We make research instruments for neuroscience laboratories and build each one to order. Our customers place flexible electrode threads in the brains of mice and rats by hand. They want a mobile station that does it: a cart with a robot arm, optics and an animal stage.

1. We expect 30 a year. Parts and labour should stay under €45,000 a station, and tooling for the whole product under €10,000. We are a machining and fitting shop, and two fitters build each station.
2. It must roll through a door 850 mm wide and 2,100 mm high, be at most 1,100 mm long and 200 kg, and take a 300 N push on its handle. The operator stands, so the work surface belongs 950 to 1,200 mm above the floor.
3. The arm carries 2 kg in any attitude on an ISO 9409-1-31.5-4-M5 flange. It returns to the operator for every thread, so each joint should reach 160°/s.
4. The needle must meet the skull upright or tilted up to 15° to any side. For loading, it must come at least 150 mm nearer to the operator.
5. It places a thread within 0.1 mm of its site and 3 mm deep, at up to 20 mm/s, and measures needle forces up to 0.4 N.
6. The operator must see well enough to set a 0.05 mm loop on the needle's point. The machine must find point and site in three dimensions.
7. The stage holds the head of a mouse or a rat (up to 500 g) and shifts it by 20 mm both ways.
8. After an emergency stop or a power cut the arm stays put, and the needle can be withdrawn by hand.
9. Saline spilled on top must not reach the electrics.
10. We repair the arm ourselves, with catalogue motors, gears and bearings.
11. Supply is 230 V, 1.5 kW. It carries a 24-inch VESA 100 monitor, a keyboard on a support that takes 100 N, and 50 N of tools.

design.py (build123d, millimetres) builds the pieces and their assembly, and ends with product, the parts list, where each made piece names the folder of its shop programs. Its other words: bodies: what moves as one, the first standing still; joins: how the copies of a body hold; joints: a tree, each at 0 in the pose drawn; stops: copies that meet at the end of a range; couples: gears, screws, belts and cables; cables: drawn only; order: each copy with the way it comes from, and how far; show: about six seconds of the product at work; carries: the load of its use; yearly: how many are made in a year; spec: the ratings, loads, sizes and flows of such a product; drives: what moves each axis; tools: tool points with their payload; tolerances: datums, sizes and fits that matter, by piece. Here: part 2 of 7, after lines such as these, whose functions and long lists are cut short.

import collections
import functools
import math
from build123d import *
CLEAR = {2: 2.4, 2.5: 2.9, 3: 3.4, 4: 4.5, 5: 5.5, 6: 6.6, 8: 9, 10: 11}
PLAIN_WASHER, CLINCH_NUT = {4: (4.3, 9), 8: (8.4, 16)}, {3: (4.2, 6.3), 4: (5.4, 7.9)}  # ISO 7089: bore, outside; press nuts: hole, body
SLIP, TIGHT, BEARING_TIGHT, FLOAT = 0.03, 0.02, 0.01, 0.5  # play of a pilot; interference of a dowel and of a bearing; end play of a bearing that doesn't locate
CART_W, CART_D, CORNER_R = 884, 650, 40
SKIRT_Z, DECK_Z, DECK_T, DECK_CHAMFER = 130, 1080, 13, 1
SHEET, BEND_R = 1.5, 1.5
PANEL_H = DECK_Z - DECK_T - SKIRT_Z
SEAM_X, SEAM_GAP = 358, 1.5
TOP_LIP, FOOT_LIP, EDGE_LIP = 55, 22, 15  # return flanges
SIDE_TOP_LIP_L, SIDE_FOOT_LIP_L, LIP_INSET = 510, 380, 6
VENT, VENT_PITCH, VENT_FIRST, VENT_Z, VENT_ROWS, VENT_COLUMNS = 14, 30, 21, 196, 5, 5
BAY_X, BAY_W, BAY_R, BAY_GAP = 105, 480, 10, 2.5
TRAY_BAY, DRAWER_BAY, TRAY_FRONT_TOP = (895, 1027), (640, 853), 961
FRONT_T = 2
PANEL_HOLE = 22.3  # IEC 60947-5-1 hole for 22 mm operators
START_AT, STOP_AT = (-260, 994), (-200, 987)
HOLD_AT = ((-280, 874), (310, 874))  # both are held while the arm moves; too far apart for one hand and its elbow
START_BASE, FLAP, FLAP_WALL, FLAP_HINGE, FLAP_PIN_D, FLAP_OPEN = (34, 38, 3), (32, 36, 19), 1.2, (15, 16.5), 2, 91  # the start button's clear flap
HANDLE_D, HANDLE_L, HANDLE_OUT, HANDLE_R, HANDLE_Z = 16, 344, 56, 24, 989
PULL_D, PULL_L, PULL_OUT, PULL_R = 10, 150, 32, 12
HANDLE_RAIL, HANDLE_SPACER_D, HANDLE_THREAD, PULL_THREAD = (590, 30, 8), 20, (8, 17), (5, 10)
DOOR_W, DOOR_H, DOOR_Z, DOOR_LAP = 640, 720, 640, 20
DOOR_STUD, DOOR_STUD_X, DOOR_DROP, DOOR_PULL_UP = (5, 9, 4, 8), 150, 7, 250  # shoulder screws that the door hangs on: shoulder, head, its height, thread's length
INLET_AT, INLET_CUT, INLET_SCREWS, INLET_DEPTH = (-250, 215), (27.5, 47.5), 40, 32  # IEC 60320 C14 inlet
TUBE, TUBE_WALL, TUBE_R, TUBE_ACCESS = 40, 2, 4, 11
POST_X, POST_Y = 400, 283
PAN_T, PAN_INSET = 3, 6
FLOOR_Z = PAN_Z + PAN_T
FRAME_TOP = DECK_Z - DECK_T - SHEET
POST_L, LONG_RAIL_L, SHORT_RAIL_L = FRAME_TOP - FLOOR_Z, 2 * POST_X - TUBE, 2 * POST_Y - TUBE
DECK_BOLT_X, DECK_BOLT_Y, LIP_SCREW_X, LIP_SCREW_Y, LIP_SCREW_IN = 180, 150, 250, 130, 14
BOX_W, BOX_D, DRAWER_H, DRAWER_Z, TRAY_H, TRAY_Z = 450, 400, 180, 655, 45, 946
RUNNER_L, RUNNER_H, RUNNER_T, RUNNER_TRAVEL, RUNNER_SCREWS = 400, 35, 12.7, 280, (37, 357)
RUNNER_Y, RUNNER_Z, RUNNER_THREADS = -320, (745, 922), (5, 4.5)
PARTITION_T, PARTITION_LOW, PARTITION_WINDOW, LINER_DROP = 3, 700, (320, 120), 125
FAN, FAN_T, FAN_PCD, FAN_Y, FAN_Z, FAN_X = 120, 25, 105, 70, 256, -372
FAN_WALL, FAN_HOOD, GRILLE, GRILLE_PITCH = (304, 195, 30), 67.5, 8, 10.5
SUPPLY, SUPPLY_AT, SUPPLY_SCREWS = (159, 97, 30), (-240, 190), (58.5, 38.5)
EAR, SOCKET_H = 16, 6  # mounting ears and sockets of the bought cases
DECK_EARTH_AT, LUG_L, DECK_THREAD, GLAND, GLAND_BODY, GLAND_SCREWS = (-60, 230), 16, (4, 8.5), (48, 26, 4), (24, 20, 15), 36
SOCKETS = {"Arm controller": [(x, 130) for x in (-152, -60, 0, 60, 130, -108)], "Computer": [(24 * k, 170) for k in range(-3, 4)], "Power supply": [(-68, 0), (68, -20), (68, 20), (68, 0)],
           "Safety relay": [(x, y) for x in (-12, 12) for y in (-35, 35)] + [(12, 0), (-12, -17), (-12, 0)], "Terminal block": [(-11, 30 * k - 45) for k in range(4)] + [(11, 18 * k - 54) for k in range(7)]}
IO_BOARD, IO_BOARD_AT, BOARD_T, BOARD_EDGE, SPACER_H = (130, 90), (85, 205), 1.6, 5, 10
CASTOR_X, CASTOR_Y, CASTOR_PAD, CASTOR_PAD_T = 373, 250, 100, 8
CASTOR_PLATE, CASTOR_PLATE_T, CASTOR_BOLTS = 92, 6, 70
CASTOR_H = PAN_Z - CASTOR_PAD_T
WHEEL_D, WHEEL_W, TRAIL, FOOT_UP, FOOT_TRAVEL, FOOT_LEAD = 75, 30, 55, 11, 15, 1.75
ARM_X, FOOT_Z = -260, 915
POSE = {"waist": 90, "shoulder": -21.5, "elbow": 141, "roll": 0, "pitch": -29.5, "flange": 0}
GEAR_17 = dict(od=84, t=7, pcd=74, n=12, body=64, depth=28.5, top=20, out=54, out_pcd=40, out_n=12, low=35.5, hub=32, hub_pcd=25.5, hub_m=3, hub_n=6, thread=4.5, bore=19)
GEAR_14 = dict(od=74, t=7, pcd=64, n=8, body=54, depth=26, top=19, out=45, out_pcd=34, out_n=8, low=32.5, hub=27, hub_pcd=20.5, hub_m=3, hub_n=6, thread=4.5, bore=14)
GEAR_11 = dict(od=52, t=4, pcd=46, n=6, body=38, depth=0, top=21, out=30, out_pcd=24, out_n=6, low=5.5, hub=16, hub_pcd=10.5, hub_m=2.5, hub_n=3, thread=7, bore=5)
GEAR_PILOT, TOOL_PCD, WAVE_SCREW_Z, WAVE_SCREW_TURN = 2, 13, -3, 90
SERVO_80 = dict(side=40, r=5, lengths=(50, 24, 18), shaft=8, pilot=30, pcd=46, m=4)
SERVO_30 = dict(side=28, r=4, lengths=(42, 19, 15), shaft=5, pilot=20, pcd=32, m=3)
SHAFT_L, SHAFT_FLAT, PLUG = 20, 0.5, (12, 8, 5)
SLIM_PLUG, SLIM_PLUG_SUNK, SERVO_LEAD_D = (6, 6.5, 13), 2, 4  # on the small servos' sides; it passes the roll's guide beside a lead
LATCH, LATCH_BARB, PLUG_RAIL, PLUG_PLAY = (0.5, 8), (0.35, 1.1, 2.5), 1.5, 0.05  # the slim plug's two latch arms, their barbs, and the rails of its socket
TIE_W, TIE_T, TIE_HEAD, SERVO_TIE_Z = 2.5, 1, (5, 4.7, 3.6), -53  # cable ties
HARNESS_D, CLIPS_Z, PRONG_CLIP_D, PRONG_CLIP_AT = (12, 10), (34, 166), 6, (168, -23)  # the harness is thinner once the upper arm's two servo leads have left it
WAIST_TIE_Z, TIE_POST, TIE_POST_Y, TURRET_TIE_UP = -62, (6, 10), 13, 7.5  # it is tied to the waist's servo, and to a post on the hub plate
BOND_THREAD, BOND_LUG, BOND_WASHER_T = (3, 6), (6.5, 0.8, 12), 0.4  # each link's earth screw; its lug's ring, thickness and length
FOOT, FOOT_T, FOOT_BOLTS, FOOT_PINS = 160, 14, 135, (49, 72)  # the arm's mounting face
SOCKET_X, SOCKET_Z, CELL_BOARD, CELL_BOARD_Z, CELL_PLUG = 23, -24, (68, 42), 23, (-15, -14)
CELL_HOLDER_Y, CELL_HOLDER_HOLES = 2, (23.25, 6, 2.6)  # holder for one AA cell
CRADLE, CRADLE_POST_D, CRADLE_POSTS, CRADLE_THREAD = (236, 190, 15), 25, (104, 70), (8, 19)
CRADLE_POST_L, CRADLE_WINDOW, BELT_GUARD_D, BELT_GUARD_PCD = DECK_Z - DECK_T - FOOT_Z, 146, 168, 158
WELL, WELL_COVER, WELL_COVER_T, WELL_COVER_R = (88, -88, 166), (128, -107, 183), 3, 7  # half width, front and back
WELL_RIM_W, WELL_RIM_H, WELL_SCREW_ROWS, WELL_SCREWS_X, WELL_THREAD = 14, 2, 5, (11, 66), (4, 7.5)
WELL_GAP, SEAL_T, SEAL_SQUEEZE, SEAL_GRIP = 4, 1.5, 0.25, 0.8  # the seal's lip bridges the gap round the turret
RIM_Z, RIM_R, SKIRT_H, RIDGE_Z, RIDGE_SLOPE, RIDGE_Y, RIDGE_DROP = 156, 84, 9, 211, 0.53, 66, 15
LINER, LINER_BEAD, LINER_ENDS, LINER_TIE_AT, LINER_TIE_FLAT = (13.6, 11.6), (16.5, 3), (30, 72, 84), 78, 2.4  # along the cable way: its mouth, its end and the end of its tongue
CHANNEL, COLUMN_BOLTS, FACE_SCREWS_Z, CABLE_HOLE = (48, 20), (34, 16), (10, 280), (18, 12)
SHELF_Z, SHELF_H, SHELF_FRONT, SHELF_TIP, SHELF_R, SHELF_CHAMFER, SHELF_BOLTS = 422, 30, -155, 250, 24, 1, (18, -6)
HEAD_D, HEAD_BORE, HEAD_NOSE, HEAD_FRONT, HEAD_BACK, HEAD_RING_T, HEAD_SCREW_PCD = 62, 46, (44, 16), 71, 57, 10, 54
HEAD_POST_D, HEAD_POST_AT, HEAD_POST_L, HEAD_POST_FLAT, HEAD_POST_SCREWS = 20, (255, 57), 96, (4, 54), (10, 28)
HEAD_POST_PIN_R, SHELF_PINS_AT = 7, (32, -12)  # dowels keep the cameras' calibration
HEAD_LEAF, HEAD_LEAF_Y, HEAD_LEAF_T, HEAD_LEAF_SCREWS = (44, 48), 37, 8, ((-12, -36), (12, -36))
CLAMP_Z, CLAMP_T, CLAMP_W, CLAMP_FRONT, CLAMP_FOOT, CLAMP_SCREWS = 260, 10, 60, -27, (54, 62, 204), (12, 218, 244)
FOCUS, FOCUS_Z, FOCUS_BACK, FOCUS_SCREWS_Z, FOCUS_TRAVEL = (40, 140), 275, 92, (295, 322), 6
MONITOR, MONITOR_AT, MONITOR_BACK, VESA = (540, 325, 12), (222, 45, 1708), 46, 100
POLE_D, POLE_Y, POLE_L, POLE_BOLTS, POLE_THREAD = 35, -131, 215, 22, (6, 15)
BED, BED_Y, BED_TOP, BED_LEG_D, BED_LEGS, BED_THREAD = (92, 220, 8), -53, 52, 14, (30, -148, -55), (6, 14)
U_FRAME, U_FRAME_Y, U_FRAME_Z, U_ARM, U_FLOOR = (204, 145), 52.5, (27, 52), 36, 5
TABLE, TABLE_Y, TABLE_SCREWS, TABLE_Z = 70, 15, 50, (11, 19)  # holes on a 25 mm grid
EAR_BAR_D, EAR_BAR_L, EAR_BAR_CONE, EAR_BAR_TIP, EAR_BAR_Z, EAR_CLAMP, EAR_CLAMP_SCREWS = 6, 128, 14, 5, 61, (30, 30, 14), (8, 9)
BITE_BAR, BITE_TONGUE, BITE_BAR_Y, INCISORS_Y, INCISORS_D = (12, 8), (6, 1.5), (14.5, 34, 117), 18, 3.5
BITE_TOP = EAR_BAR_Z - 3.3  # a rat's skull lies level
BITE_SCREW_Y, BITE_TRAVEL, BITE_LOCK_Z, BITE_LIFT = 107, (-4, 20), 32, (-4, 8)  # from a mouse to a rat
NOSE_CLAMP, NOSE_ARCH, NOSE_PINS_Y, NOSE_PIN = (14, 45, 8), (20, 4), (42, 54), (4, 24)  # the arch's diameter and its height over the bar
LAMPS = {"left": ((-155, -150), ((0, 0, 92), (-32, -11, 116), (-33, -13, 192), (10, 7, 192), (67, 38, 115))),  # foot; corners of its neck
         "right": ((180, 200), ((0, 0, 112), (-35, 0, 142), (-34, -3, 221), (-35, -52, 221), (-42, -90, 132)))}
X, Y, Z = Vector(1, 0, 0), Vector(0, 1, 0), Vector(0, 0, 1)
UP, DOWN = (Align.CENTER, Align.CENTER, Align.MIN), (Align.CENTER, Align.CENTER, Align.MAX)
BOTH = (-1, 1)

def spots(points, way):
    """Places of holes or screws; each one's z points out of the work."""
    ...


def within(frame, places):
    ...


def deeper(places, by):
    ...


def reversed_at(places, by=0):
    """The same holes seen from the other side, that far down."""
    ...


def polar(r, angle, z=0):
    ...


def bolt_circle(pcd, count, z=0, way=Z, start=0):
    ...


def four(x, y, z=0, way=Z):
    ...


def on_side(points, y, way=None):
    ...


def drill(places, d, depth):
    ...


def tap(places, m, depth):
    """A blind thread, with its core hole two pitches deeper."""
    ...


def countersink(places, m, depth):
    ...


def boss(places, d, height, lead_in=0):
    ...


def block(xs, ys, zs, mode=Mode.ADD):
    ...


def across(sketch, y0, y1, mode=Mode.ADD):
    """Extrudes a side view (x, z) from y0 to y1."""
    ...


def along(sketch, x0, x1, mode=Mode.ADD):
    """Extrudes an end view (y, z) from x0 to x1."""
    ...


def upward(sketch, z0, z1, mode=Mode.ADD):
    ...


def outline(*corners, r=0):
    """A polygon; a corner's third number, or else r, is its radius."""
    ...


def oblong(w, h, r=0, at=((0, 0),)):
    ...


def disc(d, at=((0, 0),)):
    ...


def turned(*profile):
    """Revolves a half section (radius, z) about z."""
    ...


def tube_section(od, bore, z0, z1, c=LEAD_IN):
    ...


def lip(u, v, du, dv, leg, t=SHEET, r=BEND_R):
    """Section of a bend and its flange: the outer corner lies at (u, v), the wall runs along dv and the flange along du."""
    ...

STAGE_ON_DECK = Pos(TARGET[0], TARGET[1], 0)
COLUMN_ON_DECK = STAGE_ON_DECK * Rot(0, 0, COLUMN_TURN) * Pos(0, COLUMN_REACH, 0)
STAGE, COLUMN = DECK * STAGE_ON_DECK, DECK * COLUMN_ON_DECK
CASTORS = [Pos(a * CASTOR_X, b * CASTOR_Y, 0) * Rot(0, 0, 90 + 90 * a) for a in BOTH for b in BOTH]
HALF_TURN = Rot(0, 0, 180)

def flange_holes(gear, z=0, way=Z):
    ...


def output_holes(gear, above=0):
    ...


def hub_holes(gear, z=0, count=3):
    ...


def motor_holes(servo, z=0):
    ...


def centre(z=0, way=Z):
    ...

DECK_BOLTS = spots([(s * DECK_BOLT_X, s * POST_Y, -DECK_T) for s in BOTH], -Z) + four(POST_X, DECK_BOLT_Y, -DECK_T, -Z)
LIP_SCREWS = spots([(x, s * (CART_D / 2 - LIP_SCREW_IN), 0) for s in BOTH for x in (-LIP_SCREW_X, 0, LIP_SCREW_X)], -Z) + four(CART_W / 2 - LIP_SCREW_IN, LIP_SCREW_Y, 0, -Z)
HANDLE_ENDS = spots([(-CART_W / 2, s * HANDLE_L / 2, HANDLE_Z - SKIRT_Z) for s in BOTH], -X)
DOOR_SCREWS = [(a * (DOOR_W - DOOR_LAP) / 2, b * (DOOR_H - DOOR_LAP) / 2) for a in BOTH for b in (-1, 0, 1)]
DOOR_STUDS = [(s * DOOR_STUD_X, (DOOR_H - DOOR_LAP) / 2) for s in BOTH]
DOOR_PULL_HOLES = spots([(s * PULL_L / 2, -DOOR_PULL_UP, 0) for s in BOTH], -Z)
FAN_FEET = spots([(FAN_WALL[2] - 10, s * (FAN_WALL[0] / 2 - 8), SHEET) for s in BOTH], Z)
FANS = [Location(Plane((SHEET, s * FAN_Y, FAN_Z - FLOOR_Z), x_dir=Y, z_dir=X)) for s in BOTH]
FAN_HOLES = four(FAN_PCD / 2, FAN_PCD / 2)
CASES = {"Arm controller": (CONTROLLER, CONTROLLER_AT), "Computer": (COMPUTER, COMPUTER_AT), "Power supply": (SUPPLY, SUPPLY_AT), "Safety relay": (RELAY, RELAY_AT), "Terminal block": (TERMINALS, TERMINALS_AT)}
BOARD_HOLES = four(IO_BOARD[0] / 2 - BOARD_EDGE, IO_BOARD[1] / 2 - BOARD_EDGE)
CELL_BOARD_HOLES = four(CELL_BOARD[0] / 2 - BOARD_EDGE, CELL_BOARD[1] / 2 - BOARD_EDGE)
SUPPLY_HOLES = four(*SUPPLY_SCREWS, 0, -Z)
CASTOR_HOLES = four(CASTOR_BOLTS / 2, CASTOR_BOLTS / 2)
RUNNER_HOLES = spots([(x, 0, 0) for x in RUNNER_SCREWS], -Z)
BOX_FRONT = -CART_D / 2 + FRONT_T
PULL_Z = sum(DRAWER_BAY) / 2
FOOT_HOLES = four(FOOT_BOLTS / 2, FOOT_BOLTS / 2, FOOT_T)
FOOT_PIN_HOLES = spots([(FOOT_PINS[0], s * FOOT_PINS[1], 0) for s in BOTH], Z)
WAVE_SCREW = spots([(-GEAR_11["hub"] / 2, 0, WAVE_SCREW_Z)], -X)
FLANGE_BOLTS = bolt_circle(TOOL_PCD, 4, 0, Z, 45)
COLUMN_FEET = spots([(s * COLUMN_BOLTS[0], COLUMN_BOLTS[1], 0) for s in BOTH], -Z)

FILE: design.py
SHELF_PINS = spots([(s * SHELF_PINS_AT[0], SHELF_PINS_AT[1], 0) for s in BOTH], Z)
POST_PINS = spots([(s * HEAD_POST_PIN_R, 0, 0) for s in BOTH], Z)
POLE_HOLES = spots([(s * POLE_BOLTS / 2, 0, 0) for s in BOTH], -Z)
POST_HOLES = on_side([(0, z - HEAD_POST_L) for z in HEAD_POST_SCREWS], -HEAD_POST_FLAT[0])
LEAF_HOLES = on_side(HEAD_LEAF_SCREWS, HEAD_LEAF_Y + HEAD_LEAF_T, -1)
HEAD_HOLES = bolt_circle(HEAD_SCREW_PCD, 4, 0, Z, 45)
HEAD_LOCK = [Rot(0, 0, 120 * k) * p for k in range(3) for p in spots([(0, -HEAD_D / 2, 0)], -Y)]
CLAMP_HOLES = on_side([(s * CLAMP_SCREWS[0], z) for s in BOTH for z in CLAMP_SCREWS[1:]], CLAMP_FOOT[1], -1)
SCOPE_LOCK = spots([(CLAMP_W / 2, 0, CLAMP_Z + CLAMP_T / 2)], X)
FOCUS_HOLES = on_side([(0, z) for z in FOCUS_SCREWS_Z], FOCUS_BACK)
VESA_HOLES = on_side([(a * VESA / 2, b * VESA / 2) for a in BOTH for b in BOTH], MONITOR_BACK)  # VESA 100
POLE = Pos((COLUMN * Pos(0, POLE_Y, SHELF_Z + SHELF_H)).position)
LEG_PLACES = spots([(s * BED_LEGS[0], y, 0) for s in BOTH for y in BED_LEGS[1:]], Z)
TABLE_HOLES = within(Pos(0, TABLE_Y), four(TABLE_SCREWS / 2, TABLE_SCREWS / 2))
EAR_CLAMPS = [Pos(s * (U_FRAME[0] - U_ARM) / 2, 0, U_FRAME_Z[1]) for s in BOTH]
EAR_CLAMP_HOLES = spots([(s * EAR_CLAMP_SCREWS[0], -EAR_CLAMP_SCREWS[1], 0) for s in BOTH], Z)
EAR_BORE, = spots([(EAR_CLAMP[0] / 2, 0, EAR_BAR_Z - U_FRAME_Z[1])], X)
EAR_LOCK = spots([(0, EAR_CLAMP[1] / 2, EAR_BAR_Z - U_FRAME_Z[1])], Y)
U_FRAME_BACK, BITE_LOW = U_FRAME_Y + U_FRAME[1] / 2, BITE_TOP - BITE_BAR[1]
BITE_HOLE, BITE_LOCK = spots([(0, BITE_SCREW_Y, BITE_LOW)], Z), on_side([(0, BITE_LOCK_Z)], U_FRAME_BACK)
NOSE_PINS = spots([(0, y, BITE_TOP) for y in NOSE_PINS_Y], Z)
NOSE_LOCK = spots([(BITE_BAR[0] / 2, NOSE_PINS_Y[1], BITE_TOP - BITE_BAR[1] / 2)], X)
RIM_SIDE, RIM_FRONT, RIM_BACK = WELL_COVER[0] - WELL_RIM_W / 2, WELL_COVER[1] + WELL_RIM_W / 2, WELL_COVER[2] - WELL_RIM_W / 2  # the middle line of the well's rim
WELL_COVER_HOLES = spots([(RIM_SIDE, RIM_FRONT + (RIM_BACK - RIM_FRONT) * k / (WELL_SCREW_ROWS - 1), 0) for k in range(WELL_SCREW_ROWS)] + [(x, y, 0) for x in WELL_SCREWS_X for y in (RIM_FRONT, RIM_BACK)], Z)
WELL_HOLES = spots([(s * p.position.X, p.position.Y, 0) for s in BOTH for p in WELL_COVER_HOLES], Z)
COLUMN_WAY = Location(Plane((COLUMN_ON_DECK * Pos(0, CABLE_HOLE[1], -DECK_T)).position, x_dir=X, z_dir=-Z))
GLAND_HOLES = spots([(s * GLAND_SCREWS / 2, 0, 0) for s in BOTH], Z)
DECK_EARTH = Location(Plane((*DECK_EARTH_AT, -DECK_T), x_dir=-X, z_dir=-Z))
CRADLE_HOLES, CRADLE_PINS = four(*CRADLE_POSTS), within(Rot(0, 0, -POSE["waist"]), FOOT_PIN_HOLES)
BELT_GUARD_HOLES = bolt_circle(BELT_GUARD_PCD, 4, -CRADLE[2], -Z)


def ear_holes(size):
    return spots([(s * (size[0] + EAR) / 2, 0, 0) for s in BOTH], Z)


PAN_NUTS = reversed_at(LIP_SCREWS, PAN_T)
PAN_STUDS = [Pos(*at) * p for name, (size, at) in CASES.items() if name != "Power supply" for p in ear_holes(size)] + within(Pos(FAN_X, 0, -SHEET), FAN_FEET)
FAN_NUTS = [p for fan in FANS for p in reversed_at(within(fan, FAN_HOLES), SHEET)]
DOOR_NUTS = on_side([(x, z + DOOR_Z - SKIRT_Z) for x, z in DOOR_SCREWS], SHEET - CART_D / 2, 1)
DOOR_STUD_HOLES = on_side([(x, z + DOOR_Z - SKIRT_Z) for x, z in DOOR_STUDS], -CART_D / 2)
INLET_NUTS = on_side([(s * INLET_SCREWS / 2 - INLET_AT[0], INLET_AT[1] - SKIRT_Z) for s in BOTH], SHEET - CART_D / 2, 1)


# ======== Cabinet ========
def frame_tube(length, holes=()):
    with BuildPart() as tube:
        along(oblong(TUBE, TUBE, TUBE_R) - oblong(TUBE - 2 * TUBE_WALL, TUBE - 2 * TUBE_WALL, TUBE_R - TUBE_WALL), -length / 2, length / 2)
        if holes:
            drill(spots([(x, 0, TUBE / 2) for x in holes], Z), CLEAR[5], TUBE_WALL)
            drill(spots([(x, 0, -TUBE / 2) for x in holes], -Z), TUBE_ACCESS, TUBE_WALL)  # passes the screw's head
    return tube.part


def make_post():
    return frame_tube(POST_L)


def make_long_bottom_rail():
    return frame_tube(LONG_RAIL_L)


def make_short_bottom_rail():
    return frame_tube(SHORT_RAIL_L)


def make_long_top_rail():
    return frame_tube(LONG_RAIL_L, (-DECK_BOLT_X,))


def make_short_top_rail():
    return frame_tube(SHORT_RAIL_L, (-DECK_BOLT_Y, DECK_BOLT_Y))


def make_floor_pan():
    with BuildPart() as pan:
        upward(oblong(CART_W - 2 * PAN_INSET, CART_D - 2 * PAN_INSET, CORNER_R - PAN_INSET), 0, PAN_T)
        drill(PAN_NUTS, CLINCH_NUT[4][0], PAN_T)
        drill(reversed_at(PAN_STUDS), 4, PAN_T)
        drill(within(Pos(*SUPPLY_AT), SUPPLY_HOLES), CLEAR[3], PAN_T)
        drill([p for castor in CASTORS for p in within(castor, reversed_at(CASTOR_HOLES))], CLEAR[8], PAN_T)  # room for the tips of the castors' screws
        drill(within(Pos(*IO_BOARD_AT, PAN_T), BOARD_HOLES), 3, PAN_T)
    return pan.part


def make_castor_pad():
    with BuildPart() as pad:
        upward(oblong(CASTOR_PAD, CASTOR_PAD, 5), 0, CASTOR_PAD_T)
        drill(deeper(CASTOR_HOLES, -CASTOR_PAD_T), 8, CASTOR_PAD_T)
    return pad.part


def make_partition():
    top, back = FRAME_TOP - TUBE, POST_Y + TUBE / 2
    with BuildPart() as wall:
        along(outline((RUNNER_Y, top), (back, top), (back, top - 60, 10), (RUNNER_Y + RUNNER_L + 20, PARTITION_LOW, 10), (RUNNER_Y, PARTITION_LOW, 10)), -PARTITION_T / 2, PARTITION_T / 2)
        along(oblong(*PARTITION_WINDOW, 15, [(RUNNER_Y + RUNNER_L / 2, sum(RUNNER_Z) / 2)]), -PARTITION_T / 2, PARTITION_T / 2, Mode.SUBTRACT)
        drill(spots([(PARTITION_T / 2, RUNNER_Y + y, z) for y in RUNNER_SCREWS for z in RUNNER_Z], X), CLEAR[4], PARTITION_T)
    return wall.part


def make_bay_liner():
    """Roof and back of the keyboard bay; it keeps hands from the wiring."""
    x, top, back, zone = BOX_W / 2 + RUNNER_T, FRAME_TOP - TUBE, BOX_FRONT + BOX_D + 10, BEND_R + SHEET
    with BuildPart() as liner:
        block((-x, x), (RUNNER_Y, back - zone), (top - SHEET, top))
        along(Pos(back, top) * Rot(0, 0, 90) * lip(0, 0, -1, 1, LINER_DROP), -x, x)
    return liner.part


def deck_bolt_slots():
    """Open slots in the top flanges: a panel slides out once the deck's bolts are slackened."""
    length = 2 * (TOP_LIP - CART_D / 2 + POST_Y)
    reach = (length - CLEAR[6]) / 2
    return oblong(CLEAR[6], length, CLEAR[6], [(s * DECK_BOLT_X, s * (POST_Y - reach)) for s in BOTH]) + oblong(length, CLEAR[6], CLEAR[6], [(reach - POST_X, s * DECK_BOLT_Y) for s in BOTH])


def side_panel(stop_hole):
    """Wraps both corners of the cart's -x side."""
    x, y, end, zone = -CART_W / 2, CART_D / 2, -SEAM_X - SEAM_GAP / 2, BEND_R + SHEET
    vents = [(s * (VENT_FIRST + k * VENT_PITCH), VENT_Z - SKIRT_Z + row * VENT_PITCH) for s in BOTH for k in range(VENT_COLUMNS) for row in range(VENT_ROWS)]
    with BuildPart() as panel:
        upward(outline((end - zone, y), (x, y, CORNER_R), (x, -y, CORNER_R), (end - zone, -y), (end - zone, SHEET - y),
                       (x + SHEET, SHEET - y, CORNER_R - SHEET), (x + SHEET, y - SHEET, CORNER_R - SHEET), (end - zone, y - SHEET)), 0, PANEL_H)
        for s in BOTH:
            upward(Pos(end, s * y) * Rot(0, 0, 90) * lip(0, 0, -s, 1, EDGE_LIP), 0, PANEL_H)
            block((end - zone, end), (s * (y - PAN_INSET + 1), s * (y - EDGE_LIP)), (0, LIP_INSET), Mode.SUBTRACT)  # clears the floor pan
        for z, dz, leg, length in ((0, 1, FOOT_LIP, SIDE_FOOT_LIP_L), (PANEL_H, -1, TOP_LIP, SIDE_TOP_LIP_L)):
            block((x, x + SHEET), (-length / 2, length / 2), (z, z + dz * zone), Mode.SUBTRACT)
            along(oblong(SHEET, 2 * (zone + 1), 0, [(s * (length + SHEET) / 2, z) for s in BOTH]), x, x + SHEET, Mode.SUBTRACT)  # bend reliefs
            across(lip(x, z, 1, dz, leg), -length / 2, length / 2)
        along(oblong(VENT, VENT, 1.5, vents), x, x + SHEET, Mode.SUBTRACT)
        drill(LIP_SCREWS, CLEAR[4], SHEET)
        upward(deck_bolt_slots(), PANEL_H - SHEET, PANEL_H, Mode.SUBTRACT)
        if stop_hole:
            drill(spots([(x, -STOP_AT[0], STOP_AT[1] - SKIRT_Z)], -X), PANEL_HOLE, SHEET)
        else:
            drill(HANDLE_ENDS, CLEAR[8], SHEET)
    return panel.part


def make_left_panel():
    return side_panel(False)


def make_right_panel():
    return side_panel(True)


def end_panel():
    """The blank wall on the cart's -y side, with its four return flanges."""
    x, y, zone = SEAM_X - SEAM_GAP / 2, -CART_D / 2, BEND_R + SHEET
    with BuildPart() as panel:
        block((zone - x, x - zone), (y, y + SHEET), (zone, PANEL_H - zone))
        along(lip(y, 0, 1, 1, FOOT_LIP), zone - x, x - zone)
        along(lip(y, PANEL_H, 1, -1, TOP_LIP), zone - x, x - zone)
        for s in BOTH:
            upward(Pos(s * x, y) * Rot(0, 0, 90) * lip(0, 0, 1, s, EDGE_LIP), zone, PANEL_H - zone)
            block((s * x, s * (x - zone)), (y + PAN_INSET - 1, y + EDGE_LIP), (0, LIP_INSET), Mode.SUBTRACT)  # clears the floor pan
        drill(LIP_SCREWS, CLEAR[4], SHEET)
        upward(deck_bolt_slots(), PANEL_H - SHEET, PANEL_H, Mode.SUBTRACT)
    return panel.part


def make_front_panel():
    with BuildPart() as panel:
        add(end_panel())
        for low, high in (TRAY_BAY, DRAWER_BAY):
            across(oblong(BAY_W, high - low, BAY_R, [(BAY_X, (low + high) / 2 - SKIRT_Z)]), -CART_D / 2, SHEET - CART_D / 2, Mode.SUBTRACT)
        across(disc(PANEL_HOLE, [(x, z - SKIRT_Z) for x, z in HOLD_AT]), -CART_D / 2, SHEET - CART_D / 2, Mode.SUBTRACT)
        drill(on_side([(START_AT[0], START_AT[1] - SKIRT_Z)], -CART_D / 2), PANEL_HOLE, SHEET)
    return panel.part


def make_rear_panel():
    y = -CART_D / 2
    with BuildPart() as panel:
        add(end_panel())
        across(oblong(DOOR_W - 2 * DOOR_LAP, DOOR_H - 2 * DOOR_LAP, BAY_R, [(0, DOOR_Z - SKIRT_Z)]), y, y + SHEET, Mode.SUBTRACT)
        across(oblong(*INLET_CUT, 2, [(-INLET_AT[0], INLET_AT[1] - SKIRT_Z)]), y, y + SHEET, Mode.SUBTRACT)
        drill(DOOR_NUTS, CLINCH_NUT[4][0], SHEET)
        drill(DOOR_STUD_HOLES, 4.1, SHEET)
        drill(INLET_NUTS, CLINCH_NUT[3][0], SHEET)
    return panel.part


def make_service_door():
    with BuildPart() as door:
        upward(oblong(DOOR_W, DOOR_H, BAY_R), 0, SHEET)
        drill(spots([(x, y, SHEET) for x, y in DOOR_SCREWS], Z), CLEAR[4], SHEET)
        for x, z in DOOR_STUDS:  # keyholes: it hangs on its studs while the screws are out
            upward(oblong(DOOR_STUD[0] + 0.4, DOOR_STUD[0] + 0.4 + DOOR_DROP, DOOR_STUD[0], [(x, DOOR_DROP / 2 - z)]) + disc(DOOR_STUD[1] + 1, [(x, DOOR_DROP - z)]), 0, SHEET, Mode.SUBTRACT)
        drill(DOOR_PULL_HOLES, CLEAR[5], SHEET)
    return door.part


def make_deck():
    with BuildPart() as deck:
        upward(oblong(CART_W, CART_D, CORNER_R), -DECK_T, 0)
        chamfer(deck.faces().sort_by(Axis.Z)[-1].edges(), DECK_CHAMFER)
        upward(oblong(2 * WELL[0], WELL[2] - WELL[1], 12, [(ARM_X, (WELL[1] + WELL[2]) / 2)]), -DECK_T, 0, Mode.SUBTRACT)  # the arm's well
        tap(DECK_BOLTS, 5, 9.5)
        tap(within(Pos(ARM_X, 0), WELL_HOLES), *WELL_THREAD)  # blind, so that nothing seeps down a thread
        countersink(within(Pos(ARM_X, 0), CRADLE_HOLES), 8, DECK_T)
        countersink(within(COLUMN_ON_DECK * Pos(0, 0, -DECK_T), COLUMN_FEET), 8, DECK_T)
        drill([COLUMN_WAY], CABLE_HOLE[0], DECK_T)
        tap([DECK_EARTH, *within(COLUMN_WAY, GLAND_HOLES)], *DECK_THREAD)
        drill(within(STAGE_ON_DECK, LEG_PLACES + TABLE_HOLES), CLEAR[6], DECK_T)
        drill(spots([(*at, 0) for at, _ in LAMPS.values()], Z), CLEAR[10], DECK_T)
    return deck.part


def well_outline(inset=0):
    half, front, back = WELL_COVER
    return oblong(2 * (half - inset), back - front - 2 * inset, WELL_COVER_R, [(0, (front + back) / 2)])


def make_well_rim():
    """Bonded to the deck, it keeps spills from the well and is the only land on which the seal is squeezed."""
    with BuildPart() as rim:
        upward(well_outline() - well_outline(WELL_RIM_W), 0, WELL_RIM_H)
        drill(reversed_at(WELL_HOLES), CLEAR[4], WELL_RIM_H)
    return rim.part

def make_well_cover():
    with BuildPart() as cover:
        upward(well_outline() - disc(2 * (RIM_R + WELL_GAP)), -WELL_COVER_T / 2, WELL_COVER_T / 2)
        block((-WELL_COVER[0], 0.25), WELL_COVER[1:], (-WELL_COVER_T, WELL_COVER_T), Mode.SUBTRACT)
        drill(deeper(WELL_COVER_HOLES, -WELL_COVER_T / 2), CLEAR[4], WELL_COVER_T)
    return cover.part


def make_well_seal():
    """One uncut sheet under both covers: it is stretched over the arm, shuts the well and wipes the turret."""
    with BuildPart() as seal:
        upward(well_outline() - disc(2 * (RIM_R - SEAL_GRIP)), -SEAL_T, 0)
        drill(WELL_HOLES, CLEAR[4], SEAL_T)
    return seal.part


def make_cradle_plate():
    with BuildPart() as plate:
        upward(oblong(CRADLE[0], CRADLE[1], 12), -CRADLE[2], 0)
        drill(centre(), CRADLE_WINDOW, CRADLE[2])  # the waist's belt and motor are reached through it
        drill(CRADLE_HOLES, CLEAR[8], CRADLE[2])
        drill(deeper(FOOT_HOLES, FOOT_T), 8, CRADLE[2])
        drill(CRADLE_PINS, 6 - TIGHT, CRADLE[2])
        tap(BELT_GUARD_HOLES, *DECK_THREAD)
    return plate.part


def make_belt_guard():  # shuts the cradle's window
    with BuildPart() as guard:
        upward(disc(BELT_GUARD_D), -CRADLE[2] - SHEET, -CRADLE[2])
        drill(deeper(BELT_GUARD_HOLES, -SHEET), CLEAR[4], SHEET)
    return guard.part


def pillar(d, length, m, depth):
    with BuildPart() as post:
        turned(*tube_section(d, 0, 0, length))
        tap(centre(length) + centre(0, -Z), m, depth)
    return post.part


def make_cradle_post():
    return pillar(CRADLE_POST_D, CRADLE_POST_L, *CRADLE_THREAD)


def folded_box(height, up):
    """A pan behind a front, open upward (up = 1) or downward."""
    x, zone = BOX_W / 2, BEND_R + SHEET
    with BuildPart() as box:
        block((zone - x, x - zone), (zone, BOX_D - zone), (0, up * SHEET))
        for s in BOTH:
            across(Pos(s * x, 0) * Rot(0, 0, 90) * lip(0, 0, up, s, height), zone, BOX_D - zone)
            along(Pos(BOX_D * (1 + s) / 2, 0) * Rot(0, 0, 90) * lip(0, 0, up, s, height), zone - x, x - zone)
        z = RUNNER_Z[0] - DRAWER_Z if up > 0 else RUNNER_Z[1] - TRAY_Z
        drill([p for s in BOTH for p in spots([(s * x, RUNNER_Y - BOX_FRONT + y, z) for y in RUNNER_SCREWS], s * X)], CLEAR[4], SHEET)
        if up > 0:
            drill(on_side([(s * PULL_L / 2, PULL_Z - DRAWER_Z) for s in BOTH], 0, -1), CLEAR[5], SHEET)
    return box.part


def make_drawer():
    return folded_box(DRAWER_H, 1)


def make_keyboard_tray():
    return folded_box(TRAY_H, -1)


def make_drawer_front():
    with BuildPart() as front:
        across(oblong(BAY_W - 2 * BAY_GAP, DRAWER_BAY[1] - DRAWER_BAY[0] - 2 * BAY_GAP, BAY_R - BAY_GAP), -FRONT_T, 0)
        drill(on_side([(s * PULL_L / 2, 0) for s in BOTH], -FRONT_T), CLEAR[5], FRONT_T)
    return front.part


def make_tray_front():
    with BuildPart() as front:
        across(oblong(BAY_W - 2 * BAY_GAP, TRAY_FRONT_TOP - TRAY_BAY[0] - BAY_GAP, BAY_R - BAY_GAP), -FRONT_T, 0)
    return front.part


def bar_handle(d, length, out, r, m, depth):
    with BuildPart() as handle:
        with BuildLine() as path:
            FilletPolyline((-length / 2, 0), (-length / 2, -out), (length / 2, -out), (length / 2, 0), radius=r)
        with BuildSketch(Plane((-length / 2, 0, 0), z_dir=-Y)):
            Circle(d / 2)
        sweep(path=path.line)
        tap(on_side([(s * length / 2, 0) for s in BOTH], 0, 1), m, depth)
    return handle.part


def make_push_handle():
    return bar_handle(HANDLE_D, HANDLE_L, HANDLE_OUT, HANDLE_R, *HANDLE_THREAD)


def make_drawer_pull():
    return bar_handle(PULL_D, PULL_L, PULL_OUT, PULL_R, *PULL_THREAD)


def make_handle_rail():  # takes the push on the handle to two posts
    with BuildPart() as rail:
        upward(oblong(HANDLE_RAIL[0], HANDLE_RAIL[1], 3), 0, HANDLE_RAIL[2])
        drill(spots([(s * HANDLE_L / 2, 0, HANDLE_RAIL[2]) for s in BOTH], Z), CLEAR[10], HANDLE_RAIL[2])
    return rail.part


HANDLE_SPACER_L = CART_W / 2 - SHEET - POST_X - TUBE / 2 - HANDLE_RAIL[2]


def make_handle_spacer():
    with BuildPart() as spacer:
        turned(*tube_section(HANDLE_SPACER_D, 0, 0, HANDLE_SPACER_L))
        drill(centre(HANDLE_SPACER_L), CLEAR[8], HANDLE_SPACER_L)
    return spacer.part


def make_fan_bracket():
    """Its hood closes round the left panel's vents, so that the fans draw only outside air; its slots keep a finger out."""
    half, top, zone, r = FAN_WALL[0] / 2, FAN_WALL[1], BEND_R + SHEET, FAN / 2 - 2
    low = TUBE + 2
    with BuildPart() as bracket:
        along(outline((-half, zone), (half, zone), (half, low - SHEET), (half - zone - 1, low - SHEET), (half - zone - 1, low), (half - zone, low), (half - zone, top - zone), (zone - half, top - zone),
                      (zone - half, low), (zone + 1 - half, low), (zone + 1 - half, low - SHEET), (-half, low - SHEET)), 0, SHEET)
        across(lip(0, 0, 1, 1, FAN_WALL[2]), -half, half)
        across(lip(SHEET, top, -1, -1, FAN_HOOD + SHEET), zone - half, half - zone)
        for s in BOTH:
            upward(Pos(SHEET, s * half) * lip(0, 0, -1, -s, FAN_HOOD + SHEET), low, top - zone)
            for k in range(-5, 6):
                height = 2 * math.sqrt(r ** 2 - (k * GRILLE_PITCH) ** 2)
                along(oblong(GRILLE, height, GRILLE, [(s * FAN_Y + k * GRILLE_PITCH, FAN_Z - FLOOR_Z)]), 0, SHEET, Mode.SUBTRACT)
        drill(FAN_NUTS, CLINCH_NUT[4][0], SHEET)
        drill(FAN_FEET, CLEAR[4], SHEET)
    return bracket.part


def bare_board(size, holes):
    with BuildPart() as board:
        upward(oblong(*size), 0, BOARD_T)
        drill(deeper(holes, -BOARD_T), 3.2, BOARD_T)
    return board.part


def make_tool_board():
    return bare_board(IO_BOARD, BOARD_HOLES)


def make_encoder_backup_board():
    x, y, d = CELL_HOLDER_HOLES
    with BuildPart() as board:
        add(bare_board(CELL_BOARD, CELL_BOARD_HOLES))
        drill(spots([(s * x, CELL_HOLDER_Y - s * y, BOARD_T) for s in BOTH], Z), d, BOARD_T)
    return board.part


# ======== Bought for the cabinet ========
def make_castor_plate():
    with BuildPart() as plate:
        upward(oblong(CASTOR_PLATE, CASTOR_PLATE, 8), CASTOR_H - CASTOR_PLATE_T, CASTOR_H)
        turned((0, 102), (20, 102), (20, 111.3), (33, 111.3), (35, CASTOR_H - CASTOR_PLATE_T), (0, CASTOR_H - CASTOR_PLATE_T))
        countersink(reversed_at(CASTOR_HOLES, CASTOR_PLATE_T - CASTOR_H), 8, CASTOR_PLATE_T)
    return plate.part


def make_castor_body():
    axle, cheek, hub = [(-TRAIL, WHEEL_D / 2)], 24, 29
    with BuildPart() as body:
        turned((0, 20), (40, 20), (40, 85), (36, 97), (0, 97))
        block((6, 40), (-40, 40), (54, 97), Mode.SUBTRACT)
        turned((0, 54), (36, 54), (36, 109), (34, 111), (0, 111))
        across(outline((0, 20), (0, 98), (-30, 98, 30), (-60, 86, 10), (-66, 34), (-52, 20)), -cheek, cheek)
        upward(oblong(88, 80, 80, [(4, 0)]), 20, 54)
        across(disc(36, axle), -hub, hub)
        across(disc(WHEEL_D + 5, axle), -WHEEL_W / 2 - 1, WHEEL_W / 2 + 1, Mode.SUBTRACT)
        across(disc(12, axle), -hub, hub)
        for s in BOTH:  # the axle's end in its recess, with the groove of its pin and a keyhole
            across(disc(15, axle) + oblong(18, 3, 0, [(9 - TRAIL, WHEEL_D / 2 + 1.5)]) + oblong(4, 8, 4, [(-TRAIL, WHEEL_D / 2 - 9)]) - disc(9, axle), s * (hub - 3), s * hub, Mode.SUBTRACT)
        across(outline((6, 51, 3), (6, 79, 3), (60, 79), (60, 39)), -50, 50, Mode.SUBTRACT)  # window of the thumb wheel
        drill(centre(111), 40.2, 9.2)
        drill(centre(79), 29, 24)
        drill(centre(80 + FOOT_TRAVEL + 3), 14.4, 44)
        add(castor_foot_room(), mode=Mode.SUBTRACT)
    return body.part


def castor_foot_room(play=0):
    with BuildPart() as foot:
        turned((0, FOOT_UP), (35 - play, FOOT_UP), (35 - play, 19.8), (33 - play, 19.8), (33 - play, 44), (24 - play, 55), (0, 55))
        block((-50, play - 13), (-40, 40), (20, 60), Mode.SUBTRACT)
        block((-50, play - 24), (-40, 40), (0, 60), Mode.SUBTRACT)
    return foot.part


def make_castor_foot():
    with BuildPart() as foot:
        add(castor_foot_room(0.3))
        across(disc(WHEEL_D + 5, [(-TRAIL, WHEEL_D / 2)]), -WHEEL_W / 2 - 1, WHEEL_W / 2 + 1, Mode.SUBTRACT)
        with Locations(*[Rot(0, 0, angle) * Pos(32, 0, 45) for angle in range(-75, 76, 30)]):  # pockets between the ribs of its cone
            Box(14, 8, 10, align=UP, mode=Mode.SUBTRACT)
        upward(disc(4, [(0, s * 35) for s in BOTH]), FOOT_UP, 20, Mode.SUBTRACT)
        boss(centre(50), 12, 29 + FOOT_TRAVEL)  # M12 spindle
        boss(centre(79 + FOOT_TRAVEL), 14, 3)
    return foot.part


def make_castor_thumb_wheel():
    with BuildPart() as wheel:
        upward(disc(28) - disc(12.05) - disc(4, [polar(14.6, 30 * k)[:2] for k in range(12)]), 55, 79)
    return wheel.part


def make_castor_wheel():
    half = WHEEL_W / 2
    side = ((6.05, half), (11, half), (12, half - 3), (22, half - 3), (23, half), (WHEEL_D / 2, half, 5))  # hub, sunk web and tread
    with BuildPart() as wheel:
        turned(*[(r, -z, *rounded) for r, z, *rounded in side], *side[::-1])
    return wheel.part


def make_runner_cabinet_rail():
    with BuildPart() as rail:
        block((0, RUNNER_L), (-RUNNER_H / 2, RUNNER_H / 2), (0, RUNNER_T - 2))
        along(outline((-12.1, 3), (12.1, 3), (12.1, 6), (15.1, 6), (15.1, 9), (12.1, 9), (12.1, RUNNER_T), (-12.1, RUNNER_T), (-12.1, 9), (-15.1, 9), (-15.1, 6), (-12.1, 6)), 0, RUNNER_L - 4, Mode.SUBTRACT)
        block((RUNNER_L - 8 - RUNNER_TRAVEL - 4, RUNNER_L - 8 - RUNNER_TRAVEL), (5, 11), (3, 5.8))  # stop, open
        boss(reversed_at(RUNNER_HOLES), 7, RUNNER_THREADS[0])
        drill(RUNNER_HOLES, 4, RUNNER_THREADS[0])
    return rail.part


def make_runner_drawer_rail():
    with BuildPart() as rail:
        along(outline((-15, 6.1), (-10, 6.1), (-10, 9.7), (10, 9.7), (10, 6.1), (15, 6.1), (15, 8.9), (12, 8.9), (12, RUNNER_T), (-12, RUNNER_T), (-12, 8.9), (-15, 8.9)), 0, RUNNER_L - 4)
        along(outline((-11, 10), (11, 10), (11, 3.3), (5, 3.3), (5, 5.5), (-11, 5.5)), RUNNER_L - 8, RUNNER_L - 4)
        boss(deeper(RUNNER_HOLES, RUNNER_T), 7, RUNNER_THREADS[1])
        drill(reversed_at(RUNNER_HOLES, RUNNER_T), 4, RUNNER_THREADS[1])
    return rail.part


def case(name):
    """A bought case with its sockets on top; it stands on two ears, or is screwed from below."""
    size = CASES[name][0]
    with BuildPart() as box:
        upward(oblong(size[0], size[1], 3), 0, size[2])
        upward(oblong(14, 14, 1, SOCKETS[name]), size[2], size[2] + SOCKET_H)
        if name == "Power supply":
            drill(SUPPLY_HOLES, 3, 4)
        else:
            upward(oblong(size[0] + 2 * EAR, min(size[1], 60), 3), 0, 2)
            drill(deeper(ear_holes(size), -2), CLEAR[4], 2)
    return box.part


def make_arm_controller():
    return case("Arm controller")


def make_computer():
    return case("Computer")


def make_power_supply():
    return case("Power supply")


def make_safety_relay():
    return case("Safety relay")


def make_terminal_block():
    return case("Terminal block")


def make_earth_lug():
    with BuildPart() as lug:
        upward(disc(9) + oblong(12, 5, 0, [(9, 0)]) - disc(4.3), 0, 1)
        along(disc(5, [(0, 2.5)]), 8, LUG_L)
    return lug.part


def make_link_earth_lug():
    ring, t, length = BOND_LUG
    with BuildPart() as lug:
        upward(disc(ring) + oblong(length / 2, 3, 0, [(length / 3, 0)]) - disc(3.2), 0, t)
        along(disc(3.2, [(0, 1.6)]), length / 2, length)
    return lug.part


def make_column_gland():
    with BuildPart() as gland:
        upward(oblong(GLAND[0], GLAND[1], 6), 0, GLAND[2])
        boss(centre(), *GLAND_BODY[:2], 2)
        drill(centre(0, -Z), GLAND_BODY[2] + 0.4, GLAND_BODY[1])
        drill(deeper(GLAND_HOLES, -GLAND[2]), CLEAR[4], GLAND[2])
    return gland.part


def make_fan():
    with BuildPart() as fan:
        upward(oblong(FAN, FAN, 6) - disc(FAN - 4), 0, FAN_T)
        upward(oblong(FAN - 2, 5) + oblong(5, FAN - 2), 0, 3)
        boss(centre(), 42, FAN_T - 2)
        with Locations(*[Rot(0, 0, 360 / 7 * k) * Pos(37, 0, 14) * Rot(35, 0, 0) for k in range(7)]):
            Box(36, 24, 1.5)
        drill(reversed_at(FAN_HOLES), 4.3, FAN_T)
    return fan.part


def make_mains_inlet():
    with BuildPart() as inlet:
        upward(outline((-25, -4), (-15.5, -25.75), (15.5, -25.75), (25, -4), (25, 4), (15.5, 25.75), (-15.5, 25.75), (-25, 4), r=2), 0, 3)
        upward(oblong(INLET_CUT[0] - 0.4, INLET_CUT[1] - 0.4, 2.3), 8 - INLET_DEPTH, 0)
        upward(oblong(15, 36), -INLET_DEPTH, 0)  # tabs, in their boot
        upward(outline((-12.3, -21.8), (12.3, -21.8), (12.3, -10.2), (7.3, -5.2), (-7.3, -5.2), (-12.3, -10.2)), -13.5, 3, Mode.SUBTRACT)
        upward(oblong(23, 7, 1), 3, 4)  # fuse drawer
        upward(oblong(17.5, 12.5, 1, [(0, 14)]), 3, 6)  # rocker
        countersink(spots([(s * INLET_SCREWS / 2, 0, 3) for s in BOTH], Z), 3, 3)
    return inlet.part


def operator_barrel():
    """What a 22 mm button has behind its panel."""
    boss(centre(0, -Z), 22, 14)
    upward(oblong(15, 15, 1), -45, -14)


def make_start_button_body():
    (w, h, t), (y, z), knuckle = START_BASE, FLAP_HINGE, FLAP[2] - FLAP_WALL - FLAP_HINGE[1] - 0.05
    with BuildPart() as body:
        upward(oblong(w, h, 3), 0, t)
        along(outline((y - 2, t), (y + knuckle, t), (y + knuckle, z), (y - 2, z)) + disc(2 * knuckle, [FLAP_HINGE]), -10, 10)
        along(disc(FLAP_PIN_D, [FLAP_HINGE]), -FLAP[0] / 2, FLAP[0] / 2)
        boss(spots([(0, -1, t)], Z), 27, 12)
        drill(spots([(0, -1, 15)], Z), 21.2, 10)
        operator_barrel()
    return body.part


def make_start_button_flap():
    """Keeps a knee or a sleeve from starting the arm; open, its heel lies on the hinge's block."""
    (w, h, top), (y, z), low = FLAP, FLAP_HINGE, START_BASE[2]
    with BuildPart() as flap:
        along(outline((-h / 2, low), (y, low), (h / 2, z - 3), (h / 2, top), (-h / 2, top, 2)), -w / 2, w / 2)
        along(outline((FLAP_WALL - h / 2, low), (h / 2, low), (h / 2, top - FLAP_WALL), (FLAP_WALL - h / 2, top - FLAP_WALL, 0.8)), FLAP_WALL - w / 2, w / 2 - FLAP_WALL, Mode.SUBTRACT)
        along(disc(FLAP_PIN_D + 0.05, [FLAP_HINGE]), -w / 2, w / 2, Mode.SUBTRACT)
    return flap.part


def make_start_button_cap():
    with BuildPart() as cap:
        turned((0, 8), (10.5, 8), (10.5, 16, 1), (0, 16))
    return cap.part


def make_hold_button_body():
    """Its collar stands above the cap, so that a hip can't press it."""
    with BuildPart() as body:
        boss(centre(), 36, 22, 1)
        drill(centre(22), 28, 8)
        drill(centre(22), 21.2, 17)
        operator_barrel()
    return body.part


def make_hold_button_cap():
    with BuildPart() as cap:
        turned((0, 8), (10.5, 8), (10.5, 16, 1), (0, 16))
    return cap.part


def make_stop_button_body():
    with BuildPart() as body:
        boss(centre(2), 29, 12)
        boss(centre(), 22, 2)
        drill(centre(14), 16.2, 10)
        operator_barrel()
    return body.part


def make_stop_button_head():
    with BuildPart() as head:
        turned((0, 9), (8, 9), (8, 19), (17, 19, 1), (17, 31, 3), (8, 35, 12), (0, 35))
    return head.part


def make_stop_guard():
    with BuildPart() as guard:
        turned((11.1, 0), (26, 0), (26, 44, 1.5), (21.5, 47, 1.5), (18.5, 30), (18.5, 2), (11.1, 2))
        along(outline((-30, 12), (30, 12), (30, 50), (-30, 50)) & outline((-17, 12), (17, 12), (21, 50), (-21, 50)), -30, 30, Mode.SUBTRACT)
    return guard.part


def make_button_nut():
    with BuildPart() as nut:
        turned(*tube_section(29, 22, -6, 0))
    return nut.part


def make_keyboard():
    with BuildPart() as keyboard:
        upward(oblong(330, 130, 6), 0, 17)
        upward(oblong(16, 16, 0, [(19 * (k - 8), 19 * (row - 2.5)) for k in range(17) for row in range(6)]), 17, 24)
    return keyboard.part


def make_mouse():
    with BuildPart() as mouse:
        loft([Plane.XY.offset(z) * oblong(w, l, w / 2 - 3) for z, w, l in ((0, 60, 104), (14, 64, 110), (28, 56, 90), (38, 26, 44))])
    return mouse.part


# ======== Bought drive parts ========
@functools.cache
def reducer_housing(od):
    g = {84: GEAR_17, 74: GEAR_14, 52: GEAR_11}[od]
    with BuildPart() as case:
        turned(*tube_section(g["body"], 0, -g["depth"], g["top"] - GEAR_PILOT - 1))
        boss(centre(), g["od"], g["t"])
        drill(flange_holes(g, g["t"]), 3.5, g["t"])
        drill(centre(g["top"]), g["out"] + 0.6, output_height(g) + 0.3)
        drill(centre(g["top"]), input_shaft_d(g) + 0.6, g["top"] + g["low"])
    return case.part


def output_height(g):
    return 8 if g is GEAR_11 else g["top"] - 2.3


def input_shaft_d(g):
    return g["hub"] if g is GEAR_11 else g["bore"] + 5


def make_reducer_housing(g):
    return reducer_housing(g["od"])


def make_reducer_output(g):
    with BuildPart() as output:
        turned(*tube_section(g["out"], 0 if g is GEAR_11 else input_shaft_d(g) + 0.6, g["top"] - output_height(g), g["top"]))
        drill(output_holes(g), 3, g["thread"])
        if g is GEAR_11:
            drill(deeper(FLANGE_BOLTS, -g["top"]), 3, g["thread"])
    return output.part


def make_reducer_input(g):
    with BuildPart() as shaft:
        boss(centre(-g["low"]), input_shaft_d(g), g["low"] + (12.6 if g is GEAR_11 else g["top"] - 0.5))
        boss(centre(-g["low"]), g["hub"], g["low"] - g["depth"] - 0.4)
        drill(hub_holes(g, -g["low"], g["hub_n"]), g["hub_m"], g["thread"])
        upward(HALF_TURN * shaft_section(g["bore"] + 0.02) if g is GEAR_11 else disc(g["bore"]), -g["low"], g["top"], Mode.SUBTRACT)
        if g is GEAR_11:
            drill(WAVE_SCREW, 3, g["hub"] / 2)  # a set screw bears on the shaft's flat
    return shaft.part


def shaft_section(d):
    return disc(d) - oblong(d, d, 0, [(d - SHAFT_FLAT, 0)])


def make_servo_stator(m):
    with BuildPart() as stator:
        upward(oblong(m["side"], m["side"], m["r"]), -m["lengths"][0], 0)
        boss(centre(), m["pilot"], 2)
        drill(centre(-8), m["side"] / 2 + 0.8, m["lengths"][0] - 16)  # air gap
        drill(centre(2), m["shaft"] + 0.05, m["lengths"][0] + 2)  # its two bearings
        drill(motor_holes(m), m["m"], 7)
    return stator.part


def make_servo_rotor(m):
    with BuildPart() as rotor:
        upward(disc(m["shaft"]), -sum(m["lengths"][:2]) - 6, 2)
        upward(shaft_section(m["shaft"]), 2, SHAFT_L)
        upward(disc(m["side"] / 2), 8.2 - m["lengths"][0], -8.2)  # magnets
        upward(disc(m["side"] - 10), -m["lengths"][0] - 5, -m["lengths"][0] - 2)  # brake disc
    return rotor.part


def make_servo_brake(m):
    top = -m["lengths"][0]
    with BuildPart() as brake:
        upward(oblong(m["side"], m["side"], m["r"]), top - m["lengths"][1], top)
        drill(centre(top), m["side"] - 9, 5.3)
        drill(centre(top), m["shaft"] + 0.6, m["lengths"][1])
    return brake.part


SLIM_PLUG_AT = (0, SLIM_PLUG_SUNK - (SERVO_30["side"] - 1 + SLIM_PLUG[1]) / 2, SERVO_30["lengths"][2] / 2 - sum(SERVO_30["lengths"]))
PLUG_FLOOR, PLUG_REAR, SERVO_LEAD_Y = SLIM_PLUG_AT[1] + SLIM_PLUG[1] / 2, SLIM_PLUG_AT[2] - SLIM_PLUG[2] / 2, SLIM_PLUG_AT[1] - 1.5


def slim_plug_body(play=0, mode=Mode.ADD):
    upward(oblong(SLIM_PLUG[0] + 2 * play, SLIM_PLUG[1], 0, [SLIM_PLUG_AT[:2]]), PLUG_REAR - play, PLUG_REAR + SLIM_PLUG[2] + play, mode)


def make_servo_encoder(m):
    end = -sum(m["lengths"])
    with BuildPart() as encoder:
        upward(oblong(m["side"] - 1, m["side"] - 1, m["r"] + 2), end, end + m["lengths"][2])
        drill(centre(end + m["lengths"][2]), m["shaft"] + 0.6, 6.5)
        if m is SERVO_30:  # keyed socket for motor, earth, brake and encoder cores, undercut for the plug's barbs
            rail, catch = SLIM_PLUG[0] / 2 + PLUG_RAIL, SLIM_PLUG[0] / 2 + LATCH_BARB[0] + PLUG_PLAY
            block((-rail, rail), (PLUG_FLOOR, PLUG_FLOOR - SLIM_PLUG_SUNK - PLUG_RAIL), (PLUG_REAR, PLUG_REAR + SLIM_PLUG[2]))
            slim_plug_body(PLUG_PLAY, Mode.SUBTRACT)
            block((-catch, catch), (PLUG_FLOOR, PLUG_FLOOR - LATCH_BARB[1] - PLUG_PLAY), (PLUG_REAR - PLUG_PLAY, PLUG_REAR + LATCH_BARB[2] + PLUG_PLAY), Mode.SUBTRACT)
        else:
            upward(oblong(PLUG[0], PLUG[1], 1), end - PLUG[2], end)
    return encoder.part


def make_servo_plug():
    """Its two latch arms snap in under the socket's rails, and are pinched to let go."""
    half, (t, length), (barb, height, width) = SLIM_PLUG[0] / 2, LATCH, LATCH_BARB
    with BuildPart() as plug:
        slim_plug_body()
        for s in BOTH:
            block((s * (half - t), s * (half - 2 * t)), (PLUG_FLOOR, PLUG_FLOOR - SLIM_PLUG[1]), (PLUG_REAR, PLUG_REAR + length), Mode.SUBTRACT)
            upward(outline((s * half, PLUG_FLOOR), (s * (half + barb), PLUG_FLOOR - height), (s * half, PLUG_FLOOR - height)), PLUG_REAR, PLUG_REAR + width)
    return plug.part


def servo_and_lead(m, d, y, more):
    """What a tie spans: a servo's frame, and the lead or harness that lies on its side, at y."""
    side, r, lead = m["side"] / 2 + more, m["r"] + more, d / 2 + more
    run, fall = side - r, r - side - y
    slope = math.atan2(fall, run) - math.asin((r - lead) / math.hypot(fall, run))
    apex = y - lead / math.cos(slope)
    low = apex + side * math.tan(slope)
    return outline((0, apex, lead), (side, low), (side, side), (-side, side), (-side, low), r=r)


def cable_tie(loop, head):
    with BuildPart() as tie:
        upward(loop(TIE_T), -TIE_W / 2, TIE_W / 2)
        upward(head, -TIE_HEAD[1] / 2, TIE_HEAD[1] / 2)
        upward(loop(0), -TIE_HEAD[1], TIE_HEAD[1], Mode.SUBTRACT)
    return tie.part


def tie_on_servo(m, d, y):
    return cable_tie(lambda more: servo_and_lead(m, d, y, more), oblong(TIE_HEAD[2], TIE_HEAD[0], 0.5, [(-(m["side"] + TIE_HEAD[2]) / 2, 4)]))


def make_servo_tie():
    """Binds the lead to its servo just ahead of the plug, so that no pull or twist reaches the contacts."""
    return tie_on_servo(SERVO_30, SERVO_LEAD_D, SERVO_LEAD_Y)


BESIDE_SERVO, BESIDE_POST = (SERVO_80["side"] + HARNESS_D[0]) / 2, (TIE_POST[0] + HARNESS_D[0]) / 2  # from their axes to the harness's


def make_waist_tie():
    """Keeps the waist's twist off the contacts of the base's sockets."""
    return tie_on_servo(SERVO_80, HARNESS_D[0], -BESIDE_SERVO)


def post_and_harness(more):
    post, bundle = TIE_POST[0] / 2 + more, HARNESS_D[0] / 2 + more
    lean = math.degrees(math.asin((bundle - post) / BESIDE_POST))
    (x0, y0, _), (x1, y1, _) = polar(post, lean), polar(bundle, lean)
    return disc(2 * post) + outline((x0, y0), (-x0, y0), (-x1, y1 - BESIDE_POST), (x1, y1 - BESIDE_POST)) + disc(2 * bundle, [(0, -BESIDE_POST)])


def make_turret_tie():
    """Parts the waist's twist from the shoulder's, so that the earth leads lie still at the hub plate's lug."""
    return cable_tie(post_and_harness, oblong(TIE_HEAD[0], TIE_HEAD[2], 0.5, [(0, -BESIDE_POST - (HARNESS_D[0] + TIE_HEAD[2]) / 2)]))


def make_liner_tie():
    """Draws the harness down into the liner's tongue."""
    top = LINER_TIE_FLAT - LINER[0] / 2
    return cable_tie(lambda more: disc(LINER[0] + 2 * more) & disc(LINER[0] + 2 * more, [(0, LINER_TIE_FLAT)]), oblong(TIE_HEAD[0], TIE_HEAD[2], 0.5, [(0, top - TIE_HEAD[2] / 2)]))
